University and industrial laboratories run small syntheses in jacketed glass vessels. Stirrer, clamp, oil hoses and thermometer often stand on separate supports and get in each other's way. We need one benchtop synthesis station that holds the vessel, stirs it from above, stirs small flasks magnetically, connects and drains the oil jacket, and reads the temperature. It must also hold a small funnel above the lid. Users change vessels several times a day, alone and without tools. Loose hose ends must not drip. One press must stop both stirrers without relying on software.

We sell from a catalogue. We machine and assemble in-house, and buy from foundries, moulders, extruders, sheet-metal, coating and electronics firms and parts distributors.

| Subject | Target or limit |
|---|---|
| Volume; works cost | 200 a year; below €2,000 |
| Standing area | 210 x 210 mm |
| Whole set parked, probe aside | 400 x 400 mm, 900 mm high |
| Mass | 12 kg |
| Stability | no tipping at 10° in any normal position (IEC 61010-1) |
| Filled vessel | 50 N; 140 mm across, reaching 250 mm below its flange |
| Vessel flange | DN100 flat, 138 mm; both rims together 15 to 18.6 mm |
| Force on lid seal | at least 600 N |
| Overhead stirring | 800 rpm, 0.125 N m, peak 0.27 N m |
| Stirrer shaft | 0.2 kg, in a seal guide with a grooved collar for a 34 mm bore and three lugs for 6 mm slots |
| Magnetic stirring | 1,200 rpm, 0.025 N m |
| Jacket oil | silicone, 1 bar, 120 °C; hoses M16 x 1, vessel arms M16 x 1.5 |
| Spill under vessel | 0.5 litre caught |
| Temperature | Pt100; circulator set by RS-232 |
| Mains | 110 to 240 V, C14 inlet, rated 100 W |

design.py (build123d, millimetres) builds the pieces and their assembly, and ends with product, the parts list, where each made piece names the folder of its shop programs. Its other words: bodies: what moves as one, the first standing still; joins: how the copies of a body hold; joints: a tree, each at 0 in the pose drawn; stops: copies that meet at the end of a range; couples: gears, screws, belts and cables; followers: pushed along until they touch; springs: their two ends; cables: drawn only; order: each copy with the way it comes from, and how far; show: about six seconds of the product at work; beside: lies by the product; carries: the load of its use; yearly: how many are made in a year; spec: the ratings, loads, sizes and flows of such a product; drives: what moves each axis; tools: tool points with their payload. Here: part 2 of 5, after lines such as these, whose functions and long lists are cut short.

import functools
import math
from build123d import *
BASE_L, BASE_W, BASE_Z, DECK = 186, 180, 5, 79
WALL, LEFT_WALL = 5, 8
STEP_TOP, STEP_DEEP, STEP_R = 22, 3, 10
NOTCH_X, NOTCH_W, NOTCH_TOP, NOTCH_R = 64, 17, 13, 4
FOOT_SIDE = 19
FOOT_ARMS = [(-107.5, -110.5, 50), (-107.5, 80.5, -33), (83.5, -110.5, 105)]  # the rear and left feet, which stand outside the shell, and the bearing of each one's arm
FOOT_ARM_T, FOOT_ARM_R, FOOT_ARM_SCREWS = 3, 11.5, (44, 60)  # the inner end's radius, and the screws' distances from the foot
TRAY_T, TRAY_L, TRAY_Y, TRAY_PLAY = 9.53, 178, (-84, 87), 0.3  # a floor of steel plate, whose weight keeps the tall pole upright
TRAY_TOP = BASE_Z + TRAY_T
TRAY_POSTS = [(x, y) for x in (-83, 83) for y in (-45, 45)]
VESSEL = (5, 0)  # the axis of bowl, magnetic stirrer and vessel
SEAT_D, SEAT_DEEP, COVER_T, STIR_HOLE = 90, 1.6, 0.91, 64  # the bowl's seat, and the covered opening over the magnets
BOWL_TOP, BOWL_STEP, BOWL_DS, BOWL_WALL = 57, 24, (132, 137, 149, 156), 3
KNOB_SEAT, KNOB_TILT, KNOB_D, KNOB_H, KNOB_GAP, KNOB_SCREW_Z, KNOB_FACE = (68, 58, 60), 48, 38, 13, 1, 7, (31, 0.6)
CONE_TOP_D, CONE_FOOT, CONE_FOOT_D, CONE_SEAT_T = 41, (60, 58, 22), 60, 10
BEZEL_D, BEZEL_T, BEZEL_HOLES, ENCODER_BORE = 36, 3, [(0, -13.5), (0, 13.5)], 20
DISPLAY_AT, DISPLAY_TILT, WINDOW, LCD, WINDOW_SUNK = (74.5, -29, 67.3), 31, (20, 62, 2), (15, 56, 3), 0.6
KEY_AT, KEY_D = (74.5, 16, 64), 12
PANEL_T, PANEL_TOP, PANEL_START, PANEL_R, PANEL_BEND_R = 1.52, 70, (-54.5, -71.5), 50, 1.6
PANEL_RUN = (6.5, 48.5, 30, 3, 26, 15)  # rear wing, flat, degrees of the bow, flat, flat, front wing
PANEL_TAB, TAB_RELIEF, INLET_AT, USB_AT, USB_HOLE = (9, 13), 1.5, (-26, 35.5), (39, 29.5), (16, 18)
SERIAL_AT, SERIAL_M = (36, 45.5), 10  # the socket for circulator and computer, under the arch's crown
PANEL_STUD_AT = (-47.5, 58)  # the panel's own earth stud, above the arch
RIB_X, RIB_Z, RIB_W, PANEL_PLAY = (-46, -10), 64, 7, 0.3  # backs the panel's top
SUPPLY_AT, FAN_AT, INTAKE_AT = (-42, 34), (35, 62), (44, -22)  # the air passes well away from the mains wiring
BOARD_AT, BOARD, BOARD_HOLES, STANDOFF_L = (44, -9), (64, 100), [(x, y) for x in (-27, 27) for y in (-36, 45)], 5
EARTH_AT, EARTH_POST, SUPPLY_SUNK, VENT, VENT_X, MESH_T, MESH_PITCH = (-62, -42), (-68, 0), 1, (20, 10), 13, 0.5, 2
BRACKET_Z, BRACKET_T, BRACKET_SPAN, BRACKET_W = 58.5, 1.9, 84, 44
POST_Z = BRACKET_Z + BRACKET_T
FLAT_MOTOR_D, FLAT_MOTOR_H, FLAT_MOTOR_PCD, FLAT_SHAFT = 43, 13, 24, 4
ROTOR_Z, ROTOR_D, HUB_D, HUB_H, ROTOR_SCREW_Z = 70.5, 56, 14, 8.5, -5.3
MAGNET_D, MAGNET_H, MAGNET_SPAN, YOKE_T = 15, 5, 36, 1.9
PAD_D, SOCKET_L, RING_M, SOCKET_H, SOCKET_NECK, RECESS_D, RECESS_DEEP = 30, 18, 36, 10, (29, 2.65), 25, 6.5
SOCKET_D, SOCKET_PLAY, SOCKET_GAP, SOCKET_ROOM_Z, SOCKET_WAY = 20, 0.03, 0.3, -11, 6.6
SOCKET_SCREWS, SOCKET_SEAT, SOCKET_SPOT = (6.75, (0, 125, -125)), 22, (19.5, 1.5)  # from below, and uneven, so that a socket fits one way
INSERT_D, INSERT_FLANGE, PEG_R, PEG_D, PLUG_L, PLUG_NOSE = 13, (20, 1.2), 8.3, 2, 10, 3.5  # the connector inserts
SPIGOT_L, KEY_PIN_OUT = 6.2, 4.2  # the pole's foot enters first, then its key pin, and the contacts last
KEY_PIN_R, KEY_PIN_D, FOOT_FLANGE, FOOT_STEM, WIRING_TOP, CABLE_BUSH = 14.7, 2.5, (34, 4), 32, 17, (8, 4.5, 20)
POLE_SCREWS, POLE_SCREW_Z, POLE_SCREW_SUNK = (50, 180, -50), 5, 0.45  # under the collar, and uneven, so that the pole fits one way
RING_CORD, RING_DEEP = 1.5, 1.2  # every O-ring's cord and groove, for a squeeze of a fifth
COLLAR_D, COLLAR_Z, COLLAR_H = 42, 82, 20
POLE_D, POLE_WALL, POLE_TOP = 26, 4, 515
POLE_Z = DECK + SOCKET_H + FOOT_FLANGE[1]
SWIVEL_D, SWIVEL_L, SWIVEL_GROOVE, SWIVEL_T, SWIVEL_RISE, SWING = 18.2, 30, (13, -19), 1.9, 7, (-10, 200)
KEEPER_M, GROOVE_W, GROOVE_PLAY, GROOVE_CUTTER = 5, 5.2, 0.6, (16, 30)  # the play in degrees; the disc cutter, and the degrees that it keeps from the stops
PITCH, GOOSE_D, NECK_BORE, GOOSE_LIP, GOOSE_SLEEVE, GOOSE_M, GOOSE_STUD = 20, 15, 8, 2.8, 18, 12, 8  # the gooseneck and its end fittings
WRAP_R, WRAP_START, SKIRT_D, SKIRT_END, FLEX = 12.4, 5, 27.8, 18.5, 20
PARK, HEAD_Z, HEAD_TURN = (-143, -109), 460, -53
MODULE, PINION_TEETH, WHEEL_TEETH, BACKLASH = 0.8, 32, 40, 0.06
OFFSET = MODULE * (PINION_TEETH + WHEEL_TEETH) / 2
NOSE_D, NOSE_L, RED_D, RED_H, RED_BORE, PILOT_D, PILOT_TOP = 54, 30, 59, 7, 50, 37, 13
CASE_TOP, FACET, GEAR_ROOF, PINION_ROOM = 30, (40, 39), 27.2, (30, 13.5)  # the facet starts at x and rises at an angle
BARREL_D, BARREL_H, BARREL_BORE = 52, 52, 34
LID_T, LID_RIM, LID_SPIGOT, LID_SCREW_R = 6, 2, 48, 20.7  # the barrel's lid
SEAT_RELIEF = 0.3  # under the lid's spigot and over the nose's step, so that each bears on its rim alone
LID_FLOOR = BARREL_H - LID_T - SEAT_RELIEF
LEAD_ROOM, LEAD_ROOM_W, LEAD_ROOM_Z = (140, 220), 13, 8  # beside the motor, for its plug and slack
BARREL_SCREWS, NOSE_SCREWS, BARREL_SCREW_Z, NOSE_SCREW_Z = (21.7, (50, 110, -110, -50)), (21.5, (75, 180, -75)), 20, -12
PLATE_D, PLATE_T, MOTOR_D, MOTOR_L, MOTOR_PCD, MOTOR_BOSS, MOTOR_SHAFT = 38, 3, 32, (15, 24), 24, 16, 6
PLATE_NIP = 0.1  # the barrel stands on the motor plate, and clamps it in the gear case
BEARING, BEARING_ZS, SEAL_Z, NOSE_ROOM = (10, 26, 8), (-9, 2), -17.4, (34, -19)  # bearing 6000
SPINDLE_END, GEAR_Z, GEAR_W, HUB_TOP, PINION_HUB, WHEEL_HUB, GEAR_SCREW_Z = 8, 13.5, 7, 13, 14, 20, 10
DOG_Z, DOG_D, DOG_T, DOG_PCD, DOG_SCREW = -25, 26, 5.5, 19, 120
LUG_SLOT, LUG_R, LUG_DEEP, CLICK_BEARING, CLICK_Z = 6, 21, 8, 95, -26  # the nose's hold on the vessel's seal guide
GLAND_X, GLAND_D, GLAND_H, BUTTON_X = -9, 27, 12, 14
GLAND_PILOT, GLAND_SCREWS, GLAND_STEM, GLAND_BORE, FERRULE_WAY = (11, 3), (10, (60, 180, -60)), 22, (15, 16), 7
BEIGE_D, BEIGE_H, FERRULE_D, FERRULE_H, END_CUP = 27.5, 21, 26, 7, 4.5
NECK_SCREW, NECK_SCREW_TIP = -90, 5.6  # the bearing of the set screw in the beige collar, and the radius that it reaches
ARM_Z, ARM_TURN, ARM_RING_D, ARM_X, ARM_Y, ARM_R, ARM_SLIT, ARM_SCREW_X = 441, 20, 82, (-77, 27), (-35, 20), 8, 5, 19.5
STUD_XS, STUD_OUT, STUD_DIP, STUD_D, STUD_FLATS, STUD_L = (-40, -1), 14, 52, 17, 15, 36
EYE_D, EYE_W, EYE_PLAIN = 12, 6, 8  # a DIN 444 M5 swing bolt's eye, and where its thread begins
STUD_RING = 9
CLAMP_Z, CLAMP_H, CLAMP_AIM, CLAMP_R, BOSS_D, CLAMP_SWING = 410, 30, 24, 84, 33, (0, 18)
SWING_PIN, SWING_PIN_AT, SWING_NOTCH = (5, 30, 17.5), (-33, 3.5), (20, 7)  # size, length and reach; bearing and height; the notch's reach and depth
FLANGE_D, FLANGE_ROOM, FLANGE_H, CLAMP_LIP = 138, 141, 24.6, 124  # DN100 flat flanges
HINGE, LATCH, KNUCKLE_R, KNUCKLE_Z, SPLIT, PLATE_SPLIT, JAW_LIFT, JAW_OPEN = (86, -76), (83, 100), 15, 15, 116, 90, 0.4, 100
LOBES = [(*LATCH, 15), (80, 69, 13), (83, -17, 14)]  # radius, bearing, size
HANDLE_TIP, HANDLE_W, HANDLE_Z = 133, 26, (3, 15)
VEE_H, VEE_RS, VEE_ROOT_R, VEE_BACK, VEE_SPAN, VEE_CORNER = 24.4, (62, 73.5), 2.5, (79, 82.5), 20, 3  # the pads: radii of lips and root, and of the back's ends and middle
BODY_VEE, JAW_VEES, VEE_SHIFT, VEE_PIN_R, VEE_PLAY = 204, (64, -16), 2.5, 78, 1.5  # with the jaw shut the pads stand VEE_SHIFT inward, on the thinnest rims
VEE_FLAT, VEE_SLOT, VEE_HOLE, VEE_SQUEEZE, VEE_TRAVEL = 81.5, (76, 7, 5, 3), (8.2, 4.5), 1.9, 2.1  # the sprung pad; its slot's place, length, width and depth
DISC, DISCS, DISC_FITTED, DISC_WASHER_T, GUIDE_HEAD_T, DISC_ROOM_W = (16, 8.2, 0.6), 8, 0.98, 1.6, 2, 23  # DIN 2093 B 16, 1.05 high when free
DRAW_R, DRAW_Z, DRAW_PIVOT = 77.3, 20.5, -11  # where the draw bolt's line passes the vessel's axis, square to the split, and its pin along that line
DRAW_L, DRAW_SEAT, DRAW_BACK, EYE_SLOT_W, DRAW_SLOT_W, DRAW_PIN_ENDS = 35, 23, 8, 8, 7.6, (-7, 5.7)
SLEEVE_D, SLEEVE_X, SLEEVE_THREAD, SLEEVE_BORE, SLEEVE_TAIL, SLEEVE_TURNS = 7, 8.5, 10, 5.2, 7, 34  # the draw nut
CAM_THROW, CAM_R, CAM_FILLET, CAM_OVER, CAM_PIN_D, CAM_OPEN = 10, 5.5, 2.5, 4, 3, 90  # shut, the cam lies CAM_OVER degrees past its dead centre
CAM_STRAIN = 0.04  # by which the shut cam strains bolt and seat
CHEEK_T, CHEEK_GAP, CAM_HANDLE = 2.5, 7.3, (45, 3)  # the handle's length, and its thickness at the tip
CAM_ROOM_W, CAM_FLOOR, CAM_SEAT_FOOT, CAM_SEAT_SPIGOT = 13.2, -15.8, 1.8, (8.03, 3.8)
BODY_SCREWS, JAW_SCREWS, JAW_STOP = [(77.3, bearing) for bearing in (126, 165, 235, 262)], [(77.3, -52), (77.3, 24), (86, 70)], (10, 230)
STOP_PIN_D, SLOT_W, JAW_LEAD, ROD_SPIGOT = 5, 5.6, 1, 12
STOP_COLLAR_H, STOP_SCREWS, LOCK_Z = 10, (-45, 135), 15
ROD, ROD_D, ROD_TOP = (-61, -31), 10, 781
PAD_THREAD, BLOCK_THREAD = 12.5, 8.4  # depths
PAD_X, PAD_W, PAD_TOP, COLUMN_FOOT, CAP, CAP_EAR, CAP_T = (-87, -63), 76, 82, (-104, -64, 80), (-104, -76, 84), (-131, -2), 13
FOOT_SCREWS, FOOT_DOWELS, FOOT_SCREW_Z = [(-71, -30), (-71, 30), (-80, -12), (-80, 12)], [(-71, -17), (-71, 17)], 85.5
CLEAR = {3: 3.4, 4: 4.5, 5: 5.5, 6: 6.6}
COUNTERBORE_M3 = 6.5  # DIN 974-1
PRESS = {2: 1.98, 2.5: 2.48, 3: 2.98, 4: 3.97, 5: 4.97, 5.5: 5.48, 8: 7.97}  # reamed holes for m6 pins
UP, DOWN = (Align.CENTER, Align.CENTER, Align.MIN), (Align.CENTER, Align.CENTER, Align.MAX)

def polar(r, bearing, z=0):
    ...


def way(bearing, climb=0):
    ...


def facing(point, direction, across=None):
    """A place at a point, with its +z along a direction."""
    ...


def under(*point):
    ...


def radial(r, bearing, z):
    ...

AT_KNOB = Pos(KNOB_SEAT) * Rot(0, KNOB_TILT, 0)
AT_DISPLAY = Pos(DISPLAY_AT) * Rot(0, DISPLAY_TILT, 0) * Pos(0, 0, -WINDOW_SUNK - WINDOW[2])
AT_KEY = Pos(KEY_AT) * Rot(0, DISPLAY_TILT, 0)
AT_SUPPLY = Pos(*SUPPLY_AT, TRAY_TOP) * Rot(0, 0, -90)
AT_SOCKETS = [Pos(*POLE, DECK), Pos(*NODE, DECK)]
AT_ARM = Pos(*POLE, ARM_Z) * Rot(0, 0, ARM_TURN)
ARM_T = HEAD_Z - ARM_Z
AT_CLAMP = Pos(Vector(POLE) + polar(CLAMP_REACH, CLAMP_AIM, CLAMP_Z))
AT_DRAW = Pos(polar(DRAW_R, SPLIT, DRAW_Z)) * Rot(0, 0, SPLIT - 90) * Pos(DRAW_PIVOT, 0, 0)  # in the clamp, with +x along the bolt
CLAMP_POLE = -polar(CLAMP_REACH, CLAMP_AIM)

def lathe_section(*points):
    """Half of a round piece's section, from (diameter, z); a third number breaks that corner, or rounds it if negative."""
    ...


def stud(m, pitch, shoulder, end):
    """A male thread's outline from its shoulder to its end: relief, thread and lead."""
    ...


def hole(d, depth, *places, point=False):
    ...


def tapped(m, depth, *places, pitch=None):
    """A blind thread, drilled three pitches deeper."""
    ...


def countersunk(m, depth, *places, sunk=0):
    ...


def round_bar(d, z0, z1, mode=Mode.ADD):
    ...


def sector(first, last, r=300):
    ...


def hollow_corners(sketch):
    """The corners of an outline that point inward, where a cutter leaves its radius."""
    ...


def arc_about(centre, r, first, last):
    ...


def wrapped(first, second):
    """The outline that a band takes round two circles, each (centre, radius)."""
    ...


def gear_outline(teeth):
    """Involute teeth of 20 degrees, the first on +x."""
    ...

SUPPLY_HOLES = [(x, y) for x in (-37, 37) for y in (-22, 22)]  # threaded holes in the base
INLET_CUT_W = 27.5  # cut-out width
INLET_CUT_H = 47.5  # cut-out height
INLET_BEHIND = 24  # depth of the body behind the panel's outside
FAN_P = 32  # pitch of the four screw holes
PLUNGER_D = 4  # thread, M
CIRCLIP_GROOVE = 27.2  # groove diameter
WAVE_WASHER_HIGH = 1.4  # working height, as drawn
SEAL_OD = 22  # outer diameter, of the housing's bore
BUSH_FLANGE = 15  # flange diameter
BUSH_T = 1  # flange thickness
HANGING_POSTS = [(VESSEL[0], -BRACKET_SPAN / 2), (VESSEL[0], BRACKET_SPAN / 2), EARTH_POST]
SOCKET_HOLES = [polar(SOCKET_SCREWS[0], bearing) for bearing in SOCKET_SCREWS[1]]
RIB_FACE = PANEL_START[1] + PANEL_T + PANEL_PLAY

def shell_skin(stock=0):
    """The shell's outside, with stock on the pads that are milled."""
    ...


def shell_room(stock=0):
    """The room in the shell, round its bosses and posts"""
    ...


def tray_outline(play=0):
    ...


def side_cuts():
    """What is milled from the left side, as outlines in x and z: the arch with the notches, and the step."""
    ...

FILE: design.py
@functools.cache
def make_base_shell():
    openings, step = side_cuts()
    with BuildPart() as shell:
        add(shell_skin())
        add(shell_room(), mode=Mode.SUBTRACT)
        split(bisect_by=Plane.XY.offset(BASE_Z))
        extrude(tray_outline(TRAY_PLAY), TRAY_TOP, mode=Mode.SUBTRACT)  # rebate for the tray
        extrude(Plane.XZ.offset(BASE_W / 2 - LEFT_WALL - 2) * openings, 20, mode=Mode.SUBTRACT)
        extrude(Plane.XZ.offset(BASE_W / 2 - STEP_DEEP) * step, 20, mode=Mode.SUBTRACT)
        with Locations((sum(RIB_X) / 2, RIB_FACE, PANEL_TOP + 1)):  # the rib's face
            Box(RIB_X[1] - RIB_X[0] + 4, 3, 10, align=(Align.CENTER, Align.MAX, Align.MAX), mode=Mode.SUBTRACT)
        hole(SEAT_D, SEAT_DEEP + COVER_T, (*VESSEL, DECK))
        hole(STIR_HOLE, WALL + 1, (*VESSEL, DECK))  # no aluminium over the magnets, whose eddy currents would brake the motor
        hole(SOCKET_D, SOCKET_L + SOCKET_GAP, *AT_SOCKETS)
        hole(SOCKET_WAY, SOCKET_SEAT, *AT_SOCKETS)
        hole(CLEAR[3], SOCKET_SEAT, *[socket * Pos(p) for socket in AT_SOCKETS for p in SOCKET_HOLES])
        hole(*SOCKET_SPOT, *[socket * under(0, 0, -SOCKET_SEAT - SOCKET_SPOT[1]) for socket in AT_SOCKETS])
        tapped(6, PAD_THREAD, *[(*at, PAD_TOP) for at in FOOT_SCREWS])
        hole(PRESS[4], 7.5, *[(*at, PAD_TOP) for at in FOOT_DOWELS], point=True)
        tapped(4, 10, *[under(*at, TRAY_TOP) for at in TRAY_POSTS])
        tapped(4, 10, *[under(*at, POST_Z) for at in HANGING_POSTS])
        hole(KNOB_D + 2, KNOB_H, AT_KNOB * Pos(0, 0, KNOB_H))
        hole(BEZEL_D + 0.2, BEZEL_T, AT_KNOB)
        hole(ENCODER_BORE, CONE_SEAT_T + 1, AT_KNOB)
        hole(3, CONE_SEAT_T + 1, *[AT_KNOB * Pos(at) for at in BEZEL_HOLES])
        with BuildSketch(AT_DISPLAY):
            RectangleRounded(WINDOW[0] + 0.4, WINDOW[1] + 0.4, 2.6)
        extrude(amount=9, mode=Mode.SUBTRACT)
        with BuildSketch(AT_DISPLAY):
            RectangleRounded(LCD[0] + 1, LCD[1] + 2, 2.6)
        extrude(amount=-6, mode=Mode.SUBTRACT)
        hole(KEY_D + 3, 5, AT_KEY * Pos(0, 0, 5))
        hole(KEY_D, 8, AT_KEY)
    return shell.part


def panel_path():
    """The connector panel's outer face in plan: the start, heading and length of each flat, and the edges."""
    rear, first, bow, short, second, front = PANEL_RUN
    point, heading, flats, edges = Vector(PANEL_START) - Vector(PANEL_BEND_R, PANEL_BEND_R + rear), 90, [], []
    for length, turn, r in ((rear, -90, PANEL_BEND_R), (first, bow, PANEL_R + PANEL_T), (short, -bow, PANEL_BEND_R), (second, -90, PANEL_BEND_R), (front, 0, 0)):
        flats.append((point, heading, length))
        edges.append(Edge.make_line(point, point := point + polar(length, heading)))
        if turn:
            side = math.copysign(90, turn)
            centre = point + polar(r, heading + side)
            edges.append(Edge.make_three_point_arc(point, centre - polar(r, heading + side + turn / 2), point := centre - polar(r, heading + side + turn)))
            heading += turn
    return flats, edges


def behind_panel(edge, by):
    points = [edge.position_at(k) + Vector(0, 0, 1).cross(edge.tangent_at(k)) * by for k in (0, 0.5, 1)]
    return Edge.make_line(*points[::2]) if edge.geom_type == GeomType.LINE else Edge.make_three_point_arc(*points)


PANEL_FLATS = panel_path()[0]
PANEL_FOOT = TRAY_TOP + PANEL_BEND_R + PANEL_T  # where the tabs' bends end
AT_TABS = [Pos(start + polar(along, heading)) * Rot(0, 0, heading) for (start, heading, _),
           along in ((PANEL_FLATS[1], TAB_RELIEF + PANEL_TAB[0] / 2), (PANEL_FLATS[4], PANEL_RUN[5] - PANEL_TAB[0] / 2))]
TAB_HOLE_Y = PANEL_TAB[1] - 1
AT_SERIAL = facing((SERIAL_AT[0], PANEL_FLATS[3][0].Y, SERIAL_AT[1]), (0, -1, 0), (1, 0, 0))


def make_connector_panel():
    """Closes the bay behind the arch, and carries the mains inlet, whose snaps close on a land that is left bare of powder."""
    with BuildPart() as panel:
        for edge in panel_path()[1]:
            back = behind_panel(edge, PANEL_T)
            strip = Face(Wire([edge, Edge.make_line(edge @ 1, back @ 1), back, Edge.make_line(back @ 0, edge @ 0)]))
            extrude(Pos(0, 0, BASE_Z) * strip, PANEL_TOP - BASE_Z, dir=(0, 0, 1))
        for tab in AT_TABS:
            with Locations(tab * Pos(0, PANEL_T / 2, PANEL_FOOT)):
                Box(PANEL_TAB[0] + 2 * TAB_RELIEF, PANEL_T + 0.2, PANEL_FOOT, align=DOWN, mode=Mode.SUBTRACT)
            with BuildSketch(Plane(tab * Location(Plane.YZ))) as foot:
                Polygon((0, PANEL_FOOT), (0, TRAY_TOP), (PANEL_TAB[1] + 3, TRAY_TOP), (PANEL_TAB[1] + 3, TRAY_TOP + PANEL_T), (PANEL_T, TRAY_TOP + PANEL_T),
                        (PANEL_T, PANEL_FOOT), align=None)
                fillet(foot.vertices().sort_by_distance((PANEL_T, TRAY_TOP + PANEL_T, 0))[0], PANEL_BEND_R - 0.01)
                fillet(foot.vertices().sort_by_distance((0, TRAY_TOP, 0))[0], PANEL_BEND_R + PANEL_T - 0.01)
            extrude(amount=PANEL_TAB[0] / 2, both=True)
            hole(CLEAR[4], PANEL_T, tab * Pos(0, TAB_HOLE_Y, TRAY_TOP + PANEL_T))
        with BuildSketch(Plane.XZ.offset(-PANEL_START[1] + 1)):
            with Locations(INLET_AT):
                RectangleRounded(INLET_CUT_W, INLET_CUT_H, 1.5)  # IEC 60320 C14 inlet
            with Locations(USB_AT):
                RectangleRounded(*USB_HOLE, 1)  # two USB A sockets
            with Locations(SERIAL_AT):
                Circle(SERIAL_M / 2 + 0.1)
            with Locations(PANEL_STUD_AT):
                Circle(2)  # M4 self-clinching stud
        extrude(amount=-20, mode=Mode.SUBTRACT)
    return panel.part


SUPPLY_SCREWS = [(AT_SUPPLY * Pos(x, y, 0)).position for x, y in SUPPLY_HOLES]
FAN_SCREWS, MESH_SCREWS = ([Vector(at) + Vector(s, s) * FAN_P / 2 for s in (-1, 1)] for at in (FAN_AT, INTAKE_AT))
TAB_SCREWS = [(tab * Pos(0, TAB_HOLE_Y, 0)).position for tab in AT_TABS]
STANDOFFS = [Vector(BOARD_AT) + Vector(at) for at in BOARD_HOLES]
AT_FOOT_ARMS = [Pos(x, y, BASE_Z - FOOT_ARM_T) * Rot(0, 0, bearing) for x, y, bearing in FOOT_ARMS]
FOOT_ARM_HOLES = [(arm * Pos(x, 0, 0)).position for arm in AT_FOOT_ARMS for x in FOOT_ARM_SCREWS]


def make_tray():
    """The floor of the base, closed under all that carries mains; its edge runs behind the connector panel, and round the mains inlet's body."""
    edges = [behind_panel(edge, PANEL_T + PANEL_PLAY) for edge in panel_path()[1]]
    first, last = edges[0] @ 0, edges[-1] @ 1
    with BuildPart() as tray:
        with BuildSketch():
            add(tray_outline())
            with BuildSketch(mode=Mode.SUBTRACT):
                with BuildLine():
                    add(edges)
                    Polyline(last, (last.X, -BASE_W), (first.X, -BASE_W), first)
                make_face()
            with Locations((INLET_AT[0], PANEL_START[1])):
                RectangleRounded(INLET_CUT_W + 1, 2 * INLET_BEHIND + 1.4, 1, mode=Mode.SUBTRACT)
            with Locations(INTAKE_AT, FAN_AT), GridLocations(2 * VENT_X, 0, 2, 1):  # air inlets and the fan's outlets, under mesh
                SlotOverall(*VENT, rotation=90, mode=Mode.SUBTRACT)
        extrude(amount=TRAY_T)
        countersunk(4, TRAY_T, *[under(*at, 0) for at in TRAY_POSTS])
        countersunk(3, TRAY_T, *[under(p.X, p.Y, 0) for p in SUPPLY_SCREWS], sunk=SUPPLY_SUNK)
        hole(3, TRAY_T, *[(p.X, p.Y, TRAY_T) for p in FAN_SCREWS + MESH_SCREWS + STANDOFFS])
        hole(4, TRAY_T, *[(p.X, p.Y, TRAY_T) for p in TAB_SCREWS + FOOT_ARM_HOLES])
    return tray.part


def make_foot_arm():
    """Carries a foot outside the shell, so that the station stands when the neck is bent far out."""
    with BuildPart() as arm:
        with BuildSketch():
            add(wrapped((Vector(), FOOT_SIDE / 2), (Vector(FOOT_ARM_SCREWS[-1], 0), FOOT_ARM_R)))
        extrude(amount=FOOT_ARM_T)
        countersunk(4, FOOT_ARM_T, *[under(x, 0, 0) for x in FOOT_ARM_SCREWS])
    return arm.part


def make_cable_bung():
    """Shuts a notch in the left wall; there is no cable way behind it"""
    with BuildPart() as bung:
        with BuildSketch() as outline:
            Rectangle(NOTCH_W, NOTCH_TOP - BASE_Z, align=(Align.CENTER, Align.MIN))
            fillet(outline.vertices().group_by(Axis.Y)[-1], NOTCH_R)
        extrude(amount=2)
    return bung.part


def make_main_board():
    with BuildPart() as board:
        with BuildSketch():
            Rectangle(*BOARD)
            with Locations(*BOARD_HOLES):
                Circle(1.6, mode=Mode.SUBTRACT)
        extrude(amount=1.6)
    return board.part


def make_knob():
    """Knurled round its rim, with a sunk face."""
    face, sunk = KNOB_FACE
    with BuildPart() as knob:
        revolve(lathe_section((14, 0), (KNOB_D, 0, 0.5), (KNOB_D, KNOB_H, 1.2), (face, KNOB_H), (face, KNOB_H - sunk), (0, KNOB_H - sunk), (0, KNOB_H - 2),
                              (6.1, KNOB_H - 2), (6.1, 3.2, 0.3), (14, 3.2)), Axis.Z)
        hole(4, KNOB_D / 2 - 2, radial(KNOB_D / 2, 90, KNOB_SCREW_Z))  # set screw on the encoder's flat
    return knob.part


def make_knob_bezel():
    with BuildPart() as bezel:
        revolve(lathe_section((7.2, 0), (BEZEL_D, 0, 0.3), (BEZEL_D, BEZEL_T, 0.3), (7.2, BEZEL_T)), Axis.Z)
        countersunk(3, BEZEL_T, *[(*at, BEZEL_T) for at in BEZEL_HOLES])
    return bezel.part


def make_bowl():
    """The drip bowl; the ring under it stands in the deck's seat, and keeps the gate's mark in the middle well clear of the cover."""
    foot, waist, shoulder, rim = BOWL_DS
    w = 2 * BOWL_WALL
    with BuildPart() as bowl:
        revolve(lathe_section((0, 0), (SEAT_D - 6, 0), (SEAT_D - 4.4, -SEAT_DEEP + 0.2), (SEAT_D - 1.4, -SEAT_DEEP + 0.2),
                              (SEAT_D - 0.8, 0), (foot, 0, -3), (waist, BOWL_STEP - 2, -1.5), (shoulder, BOWL_STEP + 2, -3), (rim, BOWL_TOP, -1),
                              (rim - w, BOWL_TOP, -1), (shoulder - w + 0.5, BOWL_STEP + 4.3, -1.5), (waist - w + 0.5, BOWL_STEP + 0.3, -3),
                              (foot - w + 0.7, BOWL_WALL, -1.5), (0, BOWL_WALL)), Axis.Z)
    return bowl.part


# Magnetic stirrer

FLAT_MOTOR_SCREWS = [polar(FLAT_MOTOR_PCD / 2, 120 * k) for k in range(3)]
MAGNETS, YOKE_SCREWS = ([polar(MAGNET_SPAN / 2, bearing + s) for s in (0, 180)] for bearing in (0, 90))


def make_stirrer_cover():
    """Non-magnetic, and bedded in silicone under the bowl, so that no spill gets into the base."""
    with BuildPart() as cover:
        round_bar(SEAT_D - 0.4, 0, COVER_T)
    return cover.part


def make_motor_bracket():
    with BuildPart() as bracket:
        with BuildSketch():
            for s in (-1, 1):
                add(wrapped((Vector(), BRACKET_W / 2), (Vector(0, s * BRACKET_SPAN / 2), 7)))
            Circle(6.1, mode=Mode.SUBTRACT)
            with GridLocations(0, BRACKET_SPAN, 1, 2):
                Circle(CLEAR[4] / 2, mode=Mode.SUBTRACT)
            with Locations(*FLAT_MOTOR_SCREWS):
                Circle(CLEAR[3] / 2, mode=Mode.SUBTRACT)
        extrude(amount=BRACKET_T)
    return bracket.part


def make_magnet_holder():
    with BuildPart() as holder:
        revolve(lathe_section((FLAT_SHAFT, -HUB_H, 0.3), (HUB_D, -HUB_H, 0.5), (HUB_D, 0), (ROTOR_D, 0, 0.3), (ROTOR_D, MAGNET_H, 0.3), (FLAT_SHAFT, MAGNET_H)), Axis.Z)
        hole(MAGNET_D + 0.5, MAGNET_H, *[p + Vector(0, 0, MAGNET_H) for p in MAGNETS])
        hole(3, MAGNET_H, *[p + Vector(0, 0, MAGNET_H) for p in YOKE_SCREWS])
        hole(3, HUB_D / 2 - 1, radial(HUB_D / 2, 0, ROTOR_SCREW_Z))
    return holder.part


def make_magnet_yoke():
    with BuildPart() as yoke:
        with BuildSketch():
            Circle(ROTOR_D / 2)
            Circle(HUB_D / 2 + 0.2, mode=Mode.SUBTRACT)
            with Locations(*YOKE_SCREWS):
                Circle(CLEAR[3] / 2, mode=Mode.SUBTRACT)
        extrude(amount=YOKE_T)
    return yoke.part


# Pole and neck

def insert_seat(place):
    """The shoulder for a connector insert's flange, and the hole for the peg that clocks it"""
    d, t = INSERT_FLANGE
    hole(d + 0.1, t, place)
    hole(PEG_D + 0.1, PEG_D + 0.5, place * Pos(-PEG_R, 0, -t), point=True)


AT_SOCKET_FLOOR = Pos(0, 0, SOCKET_H - RECESS_DEEP)


def make_socket():
    """Slides into the deck, and three screws from below draw its shoulder down. Both are wired alike, so each takes the pole or a node."""
    (neck, neck_h), shank = SOCKET_NECK, SOCKET_D - SOCKET_PLAY
    with BuildPart() as socket:
        revolve(lathe_section((SOCKET_WAY, -SOCKET_L, 0.5), (shank, -SOCKET_L, 0.8), (shank, 0), (neck, 0), (neck, neck_h), (RING_M, neck_h), (RING_M, SOCKET_H, 1),
                              (RECESS_D, SOCKET_H, 0.6), (RECESS_D, SOCKET_H - RECESS_DEEP), (INSERT_D, SOCKET_H - RECESS_DEEP), (INSERT_D, SOCKET_ROOM_Z),
                              (SOCKET_WAY, SOCKET_ROOM_Z)), Axis.Z)
        insert_seat(AT_SOCKET_FLOOR)
        hole(KEY_PIN_D + 0.1, KEY_PIN_OUT + 0.6, (KEY_PIN_R, 0, SOCKET_H), point=True)
        tapped(3, 5, *[under(p.X, p.Y, -SOCKET_L) for p in SOCKET_HOLES])
    return socket.part


def make_pole_foot():
    """Behind the plug it has room for the cores' joints, and then grips the cable in a bush"""
    (d, t), spigot, stem = FOOT_FLANGE, RECESS_D - 0.08, SWIVEL_D - 0.04
    with BuildPart() as foot:
        revolve(lathe_section((INSERT_D, -SPIGOT_L), (spigot, -SPIGOT_L, 0.5), (spigot, 0), (d, 0, 0.3), (d, t, 0.3), (stem, t), (stem, t + FOOT_STEM, 0.8),
                              (CABLE_BUSH[0], t + FOOT_STEM, 0.5), (CABLE_BUSH[0], WIRING_TOP), (INSERT_D, WIRING_TOP)), Axis.Z)
        insert_seat(under(0, 0, -SPIGOT_L))
        hole(PRESS[KEY_PIN_D], t, (KEY_PIN_R, 0, t))
        hole(3, 4, *[radial(SWIVEL_D / 2, bearing, t + POLE_SCREW_Z) for bearing in POLE_SCREWS])
    return foot.part


def make_pole_collar():
    """The knurled ring nut that draws the pole's foot onto its socket."""
    shoulder = POLE_Z - COLLAR_Z
    with BuildPart() as collar:
        revolve(lathe_section((RING_M, 0), (COLLAR_D, 0, 0.8), (COLLAR_D, COLLAR_H, 1.2), (POLE_D + 0.5, COLLAR_H, 2.5), (POLE_D + 0.5, shoulder),
                              (RING_M - 1.5, shoulder), (RING_M - 1.5, 8), (RING_M, 8)), Axis.Z)
    return collar.part


AT_SWING_HOLE = radial(POLE_D / 2, SWING_PIN_AT[0], CLAMP_Z + SWING_PIN_AT[1] - POLE_Z)


def make_pole():
    length, bore = POLE_TOP - POLE_Z, POLE_D - 2 * POLE_WALL
    with BuildPart() as pole:
        revolve(lathe_section((SWIVEL_D, 0, 0.5), (POLE_D, 0, 0.4), (POLE_D, length, 0.4), (SWIVEL_D, length, 0.5), (SWIVEL_D, length - SWIVEL_L - 2),
                              (bore, length - SWIVEL_L - 2), (bore, FOOT_STEM + 2), (SWIVEL_D, FOOT_STEM + 2)), Axis.Z)
        countersunk(3, POLE_WALL + 1, *[radial(POLE_D / 2, bearing, POLE_SCREW_Z) for bearing in POLE_SCREWS], sunk=POLE_SCREW_SUNK)
        hole(KEEPER_M, POLE_WALL + 1, radial(POLE_D / 2, 0, length + SWIVEL_GROOVE[1]))  # keeps the swivel
        hole(PRESS[SWING_PIN[0]], POLE_D, AT_SWING_HOLE)  # both walls hold the pin that stops the clamp's swing
        hole(4, POLE_WALL + 1, *[radial(POLE_D / 2, bearing, CLAMP_Z - STOP_COLLAR_H / 2 - POLE_Z) for bearing in STOP_SCREWS])  # carry the stop collar
    return pole.part


GROOVE_ENDS = [(-SWING[1] + GROOVE_PLAY, 1), (-SWING[0] - GROOVE_PLAY, -1)]  # the bearing of each, and the way that the groove runs from it


def groove_end(bearing, side):
    """The floor of a straight slot whose round end is a stop."""
    floor, z = SWIVEL_GROOVE
    with BuildSketch() as slot:
        with Locations((-GROOVE_W / 2, 0)):
            SlotOverall(floor + 2, GROOVE_W, align=(Align.MIN, Align.CENTER))
    return facing(polar(floor / 2, bearing, z), way(bearing), way(bearing + 90 * side)) * slot.sketch


def groove_middle():
    """The arc on which the disc cutter's centre runs."""
    d, short = GROOVE_CUTTER
    return arc_about(Vector(), (SWIVEL_GROOVE[0] + d) / 2, *[bearing + side * short for bearing, side in GROOVE_ENDS])


def swivel_blank():
    d, thread_end = SWIVEL_D - 0.06, SWIVEL_T - GOOSE_STUD - 2
    with BuildPart() as blank:
        revolve(lathe_section((NECK_BORE, -SWIVEL_L, 1), (d, -SWIVEL_L, 0.8), (d, 0), (POLE_D, 0, 0.3), (POLE_D, SWIVEL_T, 0.3), (NECK_BORE, SWIVEL_T)), Axis.Z)
        tapped(GOOSE_M, SWIVEL_T - thread_end, (0, 0, SWIVEL_T), pitch=1)
    return blank.part


def make_swivel():
    """Turns, greased, in the pole's top. The keeper runs in a groove that goes part of the way round, and stops on its solid ends"""
    with BuildPart() as swivel:
        add(swivel_blank())
        with BuildSketch(Plane.XY.offset(SWIVEL_GROOVE[1])):
            SlotArc(groove_middle(), GROOVE_CUTTER[0])
        extrude(amount=GROOVE_W / 2, both=True, mode=Mode.SUBTRACT)
        for bearing, side in GROOVE_ENDS:
            extrude(groove_end(bearing, side), 3, dir=way(bearing), mode=Mode.SUBTRACT)
    return swivel.part


# The neck is one bought gooseneck of coiled steel, in a foam sleeve and a white wrap. It is drawn as rigid lengths, inner and outer by turns,
# that bend about their ends, each with one turn of the wrap

def wrap_turn():
    """Its skirt laps the next turn."""
    start = math.sqrt(WRAP_R**2 - WRAP_START**2)
    with BuildSketch() as section:
        with BuildLine():
            RadiusArc((start, -WRAP_START), (WRAP_R, 0), -WRAP_R)
            Polyline((WRAP_R, 0), (SKIRT_D / 2, SKIRT_END), (SKIRT_D / 2 - 0.8, SKIRT_END), (start, PITCH / 2 - 0.5), (GOOSE_D / 2, PITCH / 2 - 0.5),
                     (GOOSE_D / 2, END_CUP), (start - 1, GOOSE_LIP), (start - 1, -WRAP_START), (start, -WRAP_START))
        make_face()
    return Plane.XZ * section.sketch


def gooseneck_length(wrap, core, ends, inner):
    """From the point that it bends about, at z = 0, to the next."""
    with BuildPart() as length:
        revolve(wrap, Axis.Z)
        revolve(lathe_section((0, core[0][1]), *core, (0, core[-1][1])), Axis.Z)
        with Locations(*[(0, 0, z) for z in ends]):
            Sphere(GOOSE_D / 2 - 0.01) if inner else Sphere(GOOSE_D / 2, mode=Mode.SUBTRACT)
        Cylinder(NECK_BORE / 2, 4 * PITCH, mode=Mode.SUBTRACT)
    return length.part


def make_gooseneck_inner():
    return gooseneck_length(wrap_turn(), [(GOOSE_D, 0), (GOOSE_D, PITCH)], (0, PITCH), inner=True)


def make_gooseneck_outer():
    return gooseneck_length(wrap_turn(), [(GOOSE_D, GOOSE_LIP), (GOOSE_D, PITCH - GOOSE_LIP)], (0, PITCH), inner=False)


def make_gooseneck_foot():
    z = SWIVEL_T - SWIVEL_RISE
    core = [(GOOSE_M, z - GOOSE_STUD, 0.6), (GOOSE_M, z), (GOOSE_SLEEVE, z), (GOOSE_SLEEVE, END_CUP), (GOOSE_D, END_CUP), (GOOSE_D, PITCH - GOOSE_LIP)]
    return gooseneck_length(wrap_turn(), core, (PITCH,), inner=False)


def make_gooseneck_end():
    wrap = lathe_section((GOOSE_SLEEVE + 2, -GOOSE_LIP), (2 * WRAP_R - 1.4, -GOOSE_LIP), (2 * WRAP_R, 0), (2 * WRAP_R, END_CUP - 0.1), (GOOSE_SLEEVE, END_CUP - 0.1),
                         (GOOSE_SLEEVE, GOOSE_LIP))
    core = [(GOOSE_D, 0), (GOOSE_D, GOOSE_LIP), (GOOSE_SLEEVE, GOOSE_LIP), (GOOSE_SLEEVE, END_CUP), (GOOSE_M, END_CUP), (GOOSE_M, END_CUP + GOOSE_STUD, 0.6)]
    return gooseneck_length(wrap, core, (0,), inner=True)


def plain_ring(d, bore, height, edge=0.4):
    with BuildPart() as ring:
        revolve(lathe_section((bore, 0), (d, 0, edge), (d, height, edge), (bore, height)), Axis.Z)
    return ring.part


GLAND_HOLES = [polar(GLAND_SCREWS[0], bearing) for bearing in GLAND_SCREWS[1]]
AT_FERRULE_HOLE, FERRULE_HOLE = radial(GLAND_BORE[0] / 2, -NECK_SCREW, FERRULE_H + BEIGE_H / 2), (4.1, GLAND_BORE[0] / 2 - NECK_SCREW_TIP)


def make_neck_ferrule():
    """Takes the gooseneck's end. Its spigot stands in the gland, and the set screw's end presses on the floor of its hole, so it can neither turn nor drop out."""
    d, end = GLAND_BORE[0] - 0.05, FERRULE_H + GLAND_BORE[1] - 1
    with BuildPart() as ferrule:
        revolve(lathe_section((FERRULE_WAY, 0), (FERRULE_D, 0, 0.4), (FERRULE_D, FERRULE_H, 0.4), (d, FERRULE_H), (d, end, 0.6), (FERRULE_WAY, end, 0.5)), Axis.Z)
        tapped(GOOSE_M, GOOSE_STUD + 1.5, under(0, 0, 0), pitch=1)
        hole(*FERRULE_HOLE, AT_FERRULE_HOLE)
    return ferrule.part


def make_neck_collar():
    with BuildPart() as collar:
        add(plain_ring(BEIGE_D, GLAND_STEM + 0.1, BEIGE_H - 0.1, 0.8))
        hole(4.1, 4, radial(BEIGE_D / 2, NECK_SCREW, BEIGE_H / 2))
    return collar.part


def make_neck_gland():
    """Bolted to the barrel's lid from inside; its stem reaches through the beige collar to the ferrule."""
    (pilot, pilot_l), (bore, deep), top, way_d = GLAND_PILOT, GLAND_BORE, GLAND_H + BEIGE_H, CABLE_BUSH[0]
    with BuildPart() as gland:
        revolve(lathe_section((way_d, -pilot_l, 0.3), (pilot - 0.05, -pilot_l, 0.4), (pilot - 0.05, 0), (GLAND_D, 0, 0.4), (GLAND_D, GLAND_H, 0.4), (GLAND_STEM, GLAND_H),
                              (GLAND_STEM, top, 0.4), (bore, top, 0.4), (bore, top - deep), (way_d, top - deep)), Axis.Z)
        tapped(3, 7, *[under(*p) for p in GLAND_HOLES])
        hole(4, 5, radial(GLAND_STEM / 2, NECK_SCREW, GLAND_H + BEIGE_H / 2))
    return gland.part


# Stirrer head

BARREL_HOLES, NOSE_HOLES = ([polar(r, bearing) for bearing in bearings] for r, bearings in (BARREL_SCREWS, NOSE_SCREWS))
LID_HOLES = [polar(LID_SCREW_R, bearing) for bearing in BARREL_SCREWS[1]]
MOTOR_HOLES = [polar(MOTOR_PCD / 2, 120 * k) for k in range(3)]
DOG_PINS = [polar(DOG_PCD / 2, 60 + 120 * k) for k in range(3)]
CLICK_HOLES = [radial(NOSE_D / 2, CLICK_BEARING + 120 * k, CLICK_Z) for k in range(3)]
AT_FACET = Pos(FACET[0], 0, RED_H) * Rot(0, -FACET[1], 0)


def lead_room():
    with BuildSketch() as room:
        SlotArc(arc_about(Vector(), BARREL_BORE / 2, *LEAD_ROOM), LEAD_ROOM_W)
    return room.sketch


def make_barrel():
    top = BARREL_H - LID_RIM
    with BuildPart() as barrel:
        revolve(lathe_section((PLATE_D, 0, 0.3), (BARREL_D, 0, 0.4), (BARREL_D, top), (LID_SPIGOT, top, 0.3), (LID_SPIGOT, LID_FLOOR), (BARREL_BORE, LID_FLOOR),
                              (BARREL_BORE, PLATE_T / 2 - PLATE_NIP), (PLATE_D, PLATE_T / 2 - PLATE_NIP)), Axis.Z)
        extrude(Pos(0, 0, LID_FLOOR) * lead_room(), LID_FLOOR - LEAD_ROOM_Z, dir=(0, 0, -1), mode=Mode.SUBTRACT)
        tapped(3, 7, *[under(p.X, p.Y, 0) for p in BARREL_HOLES], *[(p.X, p.Y, LID_FLOOR) for p in LID_HOLES])
    return barrel.part


def make_barrel_lid():
    """Comes off with the neck's gland and the button, to reach the motor's plug."""
    spigot = LID_SPIGOT - 0.1
    with BuildPart() as lid:
        revolve(lathe_section((0, -LID_T), (spigot, -LID_T, 0.5), (spigot, -LID_RIM), (BARREL_D, -LID_RIM), (BARREL_D, 0, 1.5), (0, 0)), Axis.Z)
        countersunk(3, LID_T, *LID_HOLES)
        hole(GLAND_PILOT[0], LID_T, (GLAND_X, 0, 0))
        countersunk(3, LID_T, *[under(GLAND_X + p.X, p.Y, -LID_T) for p in GLAND_HOLES])
        hole(6, LID_T, (BUTTON_X, 0, 0))
    return lid.part


def make_motor_plate():
    with BuildPart() as plate:
        revolve(lathe_section((MOTOR_BOSS + 0.1, 0), (PLATE_D - 0.06, 0, 0.3), (PLATE_D - 0.06, PLATE_T, 0.3), (MOTOR_BOSS + 0.1, PLATE_T, 0.3)), Axis.Z)
        countersunk(3, PLATE_T, *[under(p.X, p.Y, 0) for p in MOTOR_HOLES])
    return plate.part

def make_gear_case():
    """The wheel's room opens to the nose, the pinion's to the barrel, and the two meet between."""
    with BuildPart() as case:
        extrude(Pos(0, 0, RED_H) * wrapped((Vector(), NOSE_D / 2), (Vector(OFFSET, 0), BARREL_D / 2)), CASE_TOP - RED_H, dir=(0, 0, 1))
        chamfer(case.edges().group_by(Axis.Z)[-1], 0.4)
        with Locations(AT_FACET):
            Box(80, 80, 30, align=DOWN, mode=Mode.SUBTRACT)
        hole(PILOT_D, GEAR_ROOF - RED_H, under(0, 0, RED_H))
        hole(PINION_ROOM[0], CASE_TOP - PINION_ROOM[1], (OFFSET, 0, CASE_TOP))
        hole(PLATE_D, PLATE_T / 2, (OFFSET, 0, CASE_TOP))
        tapped(3, 7, *[under(p.X, p.Y, RED_H) for p in NOSE_HOLES])
        hole(CLEAR[3], CASE_TOP, *[(OFFSET + p.X, p.Y, CASE_TOP) for p in BARREL_HOLES])
        hole(COUNTERBORE_M3, BARREL_SCREW_Z, *[(OFFSET + p.X, p.Y, BARREL_SCREW_Z) for p in BARREL_HOLES])
    return case.part


def lug_slots():
    with BuildSketch() as slots:
        with PolarLocations(LUG_R - LUG_SLOT, 3):
            SlotOverall(2 * LUG_SLOT, LUG_SLOT)
    return slots.sketch


def make_nose():
    """Houses the spindle's seal, wave washer, bearings and circlip. It goes over the collar of the vessel's seal guide, in which the stirrer shaft hangs:
    the collar's three lugs take the motor's reaction in the slots, and three sprung balls click into its groove and keep the drive pins in mesh.
    """
    _, d, width = BEARING
    room, ceiling = NOSE_ROOM
    floor, clip = BEARING_ZS[0] - WAVE_WASHER_HIGH, BEARING_ZS[1] + width
    with BuildPart() as nose:
        revolve(lathe_section((room, -NOSE_L, 0.8), (NOSE_D, -NOSE_L, 1.5), (NOSE_D, 0), (RED_BORE - 0.2, 0), (RED_BORE - 0.2, RED_H - SEAT_RELIEF, 0.4),
                              (PILOT_D - 0.05, RED_H - SEAT_RELIEF), (PILOT_D - 0.05, PILOT_TOP, 0.5), (d, PILOT_TOP, 0.5),
                              (d, clip + 1.3), (CIRCLIP_GROOVE, clip + 1.3), (CIRCLIP_GROOVE, clip), (d, clip), (d, floor), (SEAL_OD, floor), (SEAL_OD, SEAL_Z),
                              (14, SEAL_Z), (14, ceiling), (room, ceiling)), Axis.Z)
        hole(CLEAR[3], NOSE_L + RED_H, *[(p.X, p.Y, RED_H) for p in NOSE_HOLES])
        hole(COUNTERBORE_M3, NOSE_L + NOSE_SCREW_Z, *[(p.X, p.Y, NOSE_SCREW_Z) for p in NOSE_HOLES])
        hole(3, (NOSE_D - room) / 2 + 1, radial(NOSE_D / 2, DOG_SCREW, DOG_Z + DOG_T / 2))  # the key reaches the coupling's screw here
        extrude(Pos(0, 0, -NOSE_L) * lug_slots(), LUG_DEEP, dir=(0, 0, 1), mode=Mode.SUBTRACT)
        hole(PLUNGER_D, (NOSE_D - room) / 2 + 1, *CLICK_HOLES)
    return nose.part


def make_bearing_spacer():
    return plain_ring(BEARING[1] - 0.2, 22, BEARING_ZS[1] - BEARING_ZS[0] - BEARING[2], 0.3)


def make_red_ring():
    """The head rests on this ring in the parking arm."""
    return plain_ring(RED_D, RED_BORE, RED_H, 1)


def make_spindle():
    d, width = BEARING[0] + 0.01, BEARING[2]  # k6 for the inner rings
    end, top = SPINDLE_END - 0.02, GEAR_Z + HUB_TOP - 0.5
    with BuildPart() as spindle:
        revolve(lathe_section((0, DOG_Z), (end, DOG_Z, 0.4), (end, DOG_Z + DOG_T), (d, DOG_Z + DOG_T, 0.6), (d, BEARING_ZS[0] + width), (13, BEARING_ZS[0] + width),
                              (13, BEARING_ZS[1]), (d, BEARING_ZS[1]), (d, GEAR_Z, 0.4), (end, GEAR_Z), (end, top, 0.4), (0, top)), Axis.Z)
        with Locations((SPINDLE_END / 2 + 4, 0, DOG_Z + DOG_T - 0.5)):  # the flat for the coupling's screw
            Box(10, 10, 7, align=DOWN, mode=Mode.SUBTRACT)
        hole(PRESS[KEY_PIN_D], SPINDLE_END, radial(SPINDLE_END / 2, 0, GEAR_Z + GEAR_SCREW_Z))  # the wheel's cross pin
    return spindle.part


def spur_gear(teeth, bore, hub, cross_d, cross_deep, cross_bearing=0):
    with BuildPart() as gear:
        extrude(gear_outline(teeth), GEAR_W, dir=(0, 0, 1))
        round_bar(hub, GEAR_W, HUB_TOP)
        hole(bore, HUB_TOP, (0, 0, HUB_TOP))
        hole(cross_d, cross_deep, radial(hub / 2, cross_bearing, GEAR_SCREW_Z))
    return gear.part


WHEEL_PIN = DOG_SCREW - 180 / WHEEL_TEETH


def make_pinion():
    return spur_gear(PINION_TEETH, MOTOR_SHAFT, PINION_HUB, 3, PINION_HUB / 2 - 1)


def make_wheel():
    return spur_gear(WHEEL_TEETH, SPINDLE_END, WHEEL_HUB, KEY_PIN_D, WHEEL_HUB, WHEEL_PIN)


def make_drive_dog():
    """Its three upright pins drop between the radial pins of the stirrer shaft"""
    with BuildPart() as dog:
        revolve(lathe_section((SPINDLE_END, 0), (DOG_D, 0, 0.3), (DOG_D, DOG_T, 0.3), (SPINDLE_END, DOG_T, 0.3)), Axis.Z)
        hole(PRESS[3], DOG_T, *[(p.X, p.Y, DOG_T) for p in DOG_PINS])
        hole(3, DOG_D / 2 - 2, radial(DOG_D / 2, 0, DOG_T / 2))
    return dog.part


# Parking arm

ARM_RING = (AT_ARM.inverse() * Pos(*PARK, ARM_Z)).position
ARM_SCREW_SEAT = -22


def make_parking_arm():
    with BuildPart() as arm:
        with BuildSketch() as outline:
            with Locations(ARM_RING):
                Circle(ARM_RING_D / 2)
            with Locations((sum(ARM_X) / 2, sum(ARM_Y) / 2)):
                RectangleRounded(ARM_X[1] - ARM_X[0], ARM_Y[1] - ARM_Y[0], ARM_R)
            fillet(hollow_corners(outline), 5)
            Circle(POLE_D / 2, mode=Mode.SUBTRACT)
            with Locations(ARM_RING):
                Circle(NOSE_D / 2 + 1, mode=Mode.SUBTRACT)
            Rectangle(2 * ARM_X[1], ARM_SLIT, align=(Align.MIN, Align.CENTER), mode=Mode.SUBTRACT)
        extrude(amount=ARM_T)
        with Locations(ARM_RING + Vector(0, 0, ARM_T)):
            Cone(NOSE_D / 2 + 1, NOSE_D / 2 + 1.4, 0.4, align=DOWN, mode=Mode.SUBTRACT)
        tapped(5, 15.5, *[facing((x, ARM_Y[0], ARM_T / 2), (0, -1, 0)) for x in STUD_XS])
        screw = facing((ARM_SCREW_X, ARM_Y[0], ARM_T / 2), (0, -1, 0))  # draws the slit shut
        hole(5, ARM_Y[1] - ARM_Y[0], screw)
        hole(CLEAR[5], -ARM_Y[0], screw)
        hole(9, ARM_SCREW_SEAT - ARM_Y[0], screw)
    return arm.part


def stud_blank():
    with BuildPart() as blank:
        revolve(lathe_section((0, -STUD_D / 2), (STUD_D, -STUD_D / 2, -6), (STUD_D, STUD_L - 14, 0.5), *stud(16, 1.5, STUD_L - 14, STUD_L), (0, STUD_L)), Axis.Z)
        hole(STUD_RING + 2 * RING_CORD - 0.1, RING_DEEP, (0, 0, STUD_L))  # nips the O-ring that shuts the hose
    return blank.part


def make_parking_stud():
    """A blind copy of the vessel's side arm, on which a hose end is parked; it is metal, as the hose comes hot from the jacket."""
    r = STUD_D / 2
    with BuildPart() as plug:
        add(stud_blank())
        with Locations((0, 0, 7)):
            Box(EYE_W + 0.1, 2 * STUD_D, 2 * STUD_D, align=DOWN, mode=Mode.SUBTRACT)
        with Locations((0, 0, 7)), GridLocations(STUD_FLATS + 10, 0, 2, 1):
            Box(10, STUD_D, 2 * STUD_D, align=DOWN, mode=Mode.SUBTRACT)
        hole(CLEAR[5], STUD_D, radial(r, 0, 0))
    return plug.part


# Vessel clamp

AT_HINGE, AT_DRAW_PIN = polar(*HINGE), AT_DRAW * facing((0, 0, 0), (0, 1, 0))
AT_JAW_STOP, LAP = AT_HINGE + polar(*JAW_STOP), KNUCKLE_Z - JAW_LIFT - 0.3
CLAMP_ROD = Vector(*ROD, CLAMP_Z) - AT_CLAMP.position
AT_LOCK = facing(CLAMP_POLE + Vector(0, 0, LOCK_Z), (0, 1, 0))
AT_BODY_VEE, *AT_JAW_VEES = [Rot(0, 0, bearing) * Pos(-VEE_SHIFT, 0, (FLANGE_H - VEE_H) / 2) for bearing in (BODY_VEE, *JAW_VEES)]  # as they grip
AT_SPRUNG_VEE = AT_BODY_VEE * Pos(-VEE_SQUEEZE, 0, 0)  # with no vessel in the clamp
AT_VEE_FLAT = facing((VEE_FLAT, 0, VEE_H / 2), (1, 0, 0), (0, 0, 1))
VEE_PINS = [polar(VEE_PIN_R - VEE_SHIFT, bearing) for bearing in JAW_VEES]
VEE_STOP = polar(VEE_SLOT[0] + VEE_SLOT[1] / 2 - 2 - VEE_SHIFT - VEE_SQUEEZE, BODY_VEE)
STACK_L = DISC_WASHER_T + DISCS * DISC_FITTED
CAM_X = DRAW_SEAT - CAM_STRAIN + CAM_R + CAM_THROW * math.cos(math.radians(CAM_OVER))  # the cam's pin, from the bolt's eye
DRAW_TOP = CLAMP_H - DRAW_Z
DRAW_OPEN = round(180 - math.degrees(math.atan2(DRAW_TOP, DRAW_BACK) + math.asin(SLEEVE_D / 2 / math.hypot(DRAW_TOP, DRAW_BACK))), 1)
AT_CAM_SEAT = AT_DRAW * Pos(DRAW_SEAT, 0, 0)


def clamp_ring(first, last, arm=False, handle=False):
    """The lobed ring between two bearings, clear of the hinge."""
    with BuildSketch() as ring:
        add(wrapped((Vector(), CLAMP_R), (CLAMP_POLE, BOSS_D / 2))) if arm else Circle(CLAMP_R)
        for r, bearing, size in LOBES:
            with Locations(polar(r, bearing)):
                Circle(size)
        if handle:
            with Locations((HANDLE_TIP - 50, 0)):
                SlotOverall(100, HANDLE_W)
        fillet(hollow_corners(ring), 10)
        add(sector(first, last), mode=Mode.INTERSECT)
        with Locations(AT_HINGE):
            Circle(KNUCKLE_R + 2.5, mode=Mode.SUBTRACT)
    return ring.sketch


def knuckled(outline, side):
    """An outline with the hinge's knuckle joined to it; side is 1 for the jaw and -1 for the body."""
    with BuildSketch() as joined:
        add(outline)
        with BuildSketch():
            Circle(CLAMP_R)
            add(sector(*sorted((HINGE[1] + side * 0.3, HINGE[1] + side * 20))), mode=Mode.INTERSECT)
        with Locations(AT_HINGE):
            Circle(KNUCKLE_R)
        Circle(CLAMP_LIP / 2 - 7, mode=Mode.SUBTRACT)
        fillet([corner for corner in hollow_corners(joined) if (Vector(corner) - AT_HINGE).length < KNUCKLE_R + 1], 3.5)
    return joined.sketch


def vee_outline():
    """A pad in plan, about the centre of its own arc."""
    lips, (ends, middle) = VEE_RS[0], VEE_BACK
    with BuildSketch() as outline:
        with BuildLine():
            front = ThreePointArc(polar(lips, -VEE_SPAN), (lips, 0), polar(lips, VEE_SPAN))
            back = ThreePointArc(polar(ends, -VEE_SPAN), (middle, 0), polar(ends, VEE_SPAN))
            Line(front @ 0, back @ 0)
            Line(front @ 1, back @ 1)
        make_face()
        fillet(outline.vertices().sort_by(Axis.X)[-2:], VEE_CORNER)
    return outline.sketch


def flange_room(pads, screws):
    """What body and jaw both have: the room for the flanges, the pads' pockets, and the red plate's threads."""
    hole(CLAMP_LIP, CLAMP_H, under(0, 0, 0))
    hole(FLANGE_ROOM, FLANGE_H, under(0, 0, 0))
    for pad in pads:
        extrude(pad * Pos(0, 0, (VEE_H + FLANGE_H) / 2) * vee_pocket(), FLANGE_H, dir=(0, 0, -1), mode=Mode.SUBTRACT)
    tapped(4, 8, *[under(*polar(*at)) for at in screws])


def vee_pocket():
    with BuildSketch() as pocket:
        add(vee_outline())
        offset(amount=VEE_PLAY)
    return pocket.sketch


def disc_room():
    """Behind the sprung pad; the springs' guide stands on its end wall"""
    with BuildSketch() as room:
        with Locations((VEE_FLAT + STACK_L + GUIDE_HEAD_T, 0)):
            RectangleRounded(20, DISC_ROOM_W, 3.5, align=(Align.MAX, Align.CENTER))
    return AT_SPRUNG_VEE * Pos(0, 0, (VEE_H + FLANGE_H) / 2) * room.sketch


def swing_notch():
    """In the body's underside; its sides meet the pole's pin, and keep a full vessel well inside the feet"""
    first, last = (SWING_PIN_AT[0] - swing for swing in CLAMP_SWING[::-1])
    reach, half = SWING_NOTCH[0], SWING_PIN[0] / 2
    with BuildSketch() as notch:
        Polygon(polar(half, first - 90), polar(half, first - 90) + polar(reach, first), polar(half, last + 90) + polar(reach, last), polar(half, last + 90), align=None)
        fillet(notch.vertices().sort_by_distance((0, 0, 0))[2:], 2.5)
    return Pos(CLAMP_POLE) * notch.sketch


def eye_slot():
    """In the body's end, for the draw bolt's eye; the bolt swings up and back onto its rim"""
    with BuildSketch() as slot:
        with Locations((-DRAW_BACK, 0)):
            RectangleRounded(DRAW_SEAT, EYE_SLOT_W, 2.5, align=(Align.MIN, Align.CENTER))
    return AT_DRAW * Pos(0, 0, -EYE_D / 2 - 0.5) * slot.sketch


def draw_rooms():
    """In the jaw's end: the slot for the draw nut, the pocket for cam and seat, and the channel for the handle"""
    with BuildSketch() as slot:
        with Locations((5, 0)):
            RectangleRounded(DRAW_SEAT, DRAW_SLOT_W, 2.5, align=(Align.MIN, Align.CENTER))
    with BuildSketch() as pocket:
        with Locations((DRAW_SEAT, 0)):
            Rectangle(CAM_X + SLEEVE_TAIL + 1 - DRAW_SEAT, CAM_ROOM_W, align=(Align.MIN, Align.CENTER))
            fillet(pocket.vertices().group_by(Axis.X)[-1], 2.5)
            Circle(CAM_ROOM_W / 2)
    with BuildSketch() as channel:
        with Locations((CAM_X, 0)):
            RectangleRounded(25, CAM_ROOM_W, 2.5, align=(Align.MIN, Align.CENTER))
    floors = -DRAW_SLOT_W / 2, CAM_FLOOR, SLEEVE_D / 2 - 1
    return [AT_DRAW * Pos(0, 0, floor - JAW_LIFT) * room.sketch for floor, room in zip(floors, (slot, pocket, channel))]


def make_clamp_body():
    outline = clamp_ring(SPLIT + 0.3, 360 + HINGE[1] - 0.3, arm=True)
    with BuildPart() as body:
        extrude(outline, KNUCKLE_Z, dir=(0, 0, 1))
        extrude(Pos(0, 0, KNUCKLE_Z) * knuckled(outline, -1), CLAMP_H - KNUCKLE_Z, dir=(0, 0, 1))
        flange_room([AT_BODY_VEE], BODY_SCREWS)
        extrude(disc_room(), FLANGE_H, dir=(0, 0, -1), mode=Mode.SUBTRACT)
        hole(PRESS[4], CLAMP_H, under(*VEE_STOP))
        extrude(swing_notch(), SWING_NOTCH[1], dir=(0, 0, 1), mode=Mode.SUBTRACT)
        hole(POLE_D + 0.1, CLAMP_H, under(*CLAMP_POLE))
        hole(PRESS[8], CLAMP_H, under(*AT_HINGE))
        hole(PRESS[STOP_PIN_D], 10.5, under(AT_JAW_STOP.X, AT_JAW_STOP.Y, KNUCKLE_Z), point=True)
        hole(ROD_D, ROD_SPIGOT + 0.5, CLAMP_ROD + Vector(0, 0, CLAMP_H))  # takes the rod's bending
        tapped(6, ROD_SPIGOT + 10.5, CLAMP_ROD + Vector(0, 0, CLAMP_H))
        hole(6, 25, AT_LOCK * Pos(0, 0, 25))  # the screw that locks the clamp on the pole
        hole(6.5, 35, AT_LOCK * Pos(0, 0, 60))
        extrude(eye_slot(), CLAMP_H, dir=(0, 0, 1), mode=Mode.SUBTRACT)
        hole(PRESS[5], 16, AT_DRAW_PIN * Pos(0, 0, 7), point=True)
    return body.part


def stop_slot():
    """The way of the body's stop pin through the jaw's knuckle; its far end is the open stop"""
    r, bearing = JAW_STOP
    play = math.degrees((SLOT_W - STOP_PIN_D) / 2 / r)
    with BuildSketch() as slot:
        SlotArc(arc_about(AT_HINGE, r, bearing - play, bearing + JAW_OPEN - play), SLOT_W)
    return slot.sketch


def make_clamp_jaw():
    tip = SPLIT - 0.3
    outline = clamp_ring(HINGE[1] + 0.3, tip)
    with BuildPart() as jaw:
        extrude(knuckled(outline, 1), LAP, dir=(0, 0, 1))
        extrude(Pos(0, 0, LAP) * outline, CLAMP_H - JAW_LIFT - LAP, dir=(0, 0, 1))
        extrude(Pos(0, 0, HANDLE_Z[0]) * clamp_ring(-20, 20, handle=True), LAP - HANDLE_Z[0], dir=(0, 0, 1))
        extrude(Pos(0, 0, LAP) * stop_slot(), 5, dir=(0, 0, -1), mode=Mode.SUBTRACT)
        with Locations(Rot(0, 0, tip) * Pos(CLAMP_R, 0, 0) * Rot(45, 0, 0)):  # leads the tip onto the body's plate
            Box(50, JAW_LEAD * math.sqrt(2), JAW_LEAD * math.sqrt(2), mode=Mode.SUBTRACT)
        flange_room(AT_JAW_VEES, JAW_SCREWS)
        hole(PRESS[4], CLAMP_H, *[under(*p) for p in VEE_PINS])
        hole(10, CLAMP_H, under(*AT_HINGE))
        hole(BUSH_FLANGE + 0.5, BUSH_T - JAW_LIFT, under(*AT_HINGE))
        for room in draw_rooms():
            extrude(room, CLAMP_H, dir=(0, 0, 1), mode=Mode.SUBTRACT)
        hole(PRESS[8], DRAW_Z, AT_CAM_SEAT)
    return jaw.part


def make_draw_pin():
    """Barrelled, and loose in the eye, so that the bolt can slew 8 degrees as thick rims hold the jaw open"""
    (inner, outer), wall, d = DRAW_PIN_ENDS, EYE_SLOT_W / 2, PRESS[5] + 0.05
    waist = [(4.5, 0.5), (4, wall - 0.8), (4, wall), (d, wall)]
    with BuildPart() as pin:
        revolve(lathe_section((0, inner), (d, inner, 0.3), *[(size, -z) for size, z in waist[::-1]], *waist, (d, outer, 0.2), (0, outer)), Axis.Z)
    return pin.part


def make_draw_nut():
    """A sleeve that carries the cam. It is run along the bolt to suit the rims, unloaded and with the bolt swung up, and the lever is its handle"""
    pin = CAM_X - SLEEVE_X
    end = pin + SLEEVE_TAIL
    with BuildPart() as nut:
        revolve(lathe_section((5, 0), (SLEEVE_D, 0, 0.3), (SLEEVE_D, end, 0.3), (SLEEVE_BORE, end), (SLEEVE_BORE, SLEEVE_THREAD + 0.1), (5, SLEEVE_THREAD)), Axis.Z)
        hole(CAM_PIN_D + 0.1, SLEEVE_D, radial(SLEEVE_D / 2, 0, pin))
    return nut.part


def cam_profile():
    """The lever from the side, about its pin, with the handle along +x."""
    (length, tip), nose, under_side = CAM_HANDLE, polar(CAM_THROW, 180 - CAM_OVER), SLEEVE_D / 2
    with BuildSketch() as profile:
        add(wrapped((Vector(), CAM_R), (nose, CAM_R)))
        Polygon(nose, (0, under_side), (SLEEVE_TAIL + 3, under_side), (length, DRAW_TOP - tip), (length, DRAW_TOP), (SLEEVE_TAIL, DRAW_TOP), nose + polar(CAM_R, 101),
                align=None)
        fillet(profile.vertices().group_by(Axis.X)[-1], 1.2)
        fillet(profile.vertices().sort_by_distance((CAM_R, under_side, 0))[0], CAM_FILLET)
    return profile.sketch


def cam_fork():
    """The gap between the cheeks, in plan; the opened lever stops with its end wall on the draw nut."""
    with BuildSketch() as fork:
        with Locations((SLEEVE_D / 2, 0)):
            RectangleRounded(3 * CAM_THROW, CHEEK_GAP, 2.5, align=(Align.MAX, Align.CENTER))
    return fork.sketch
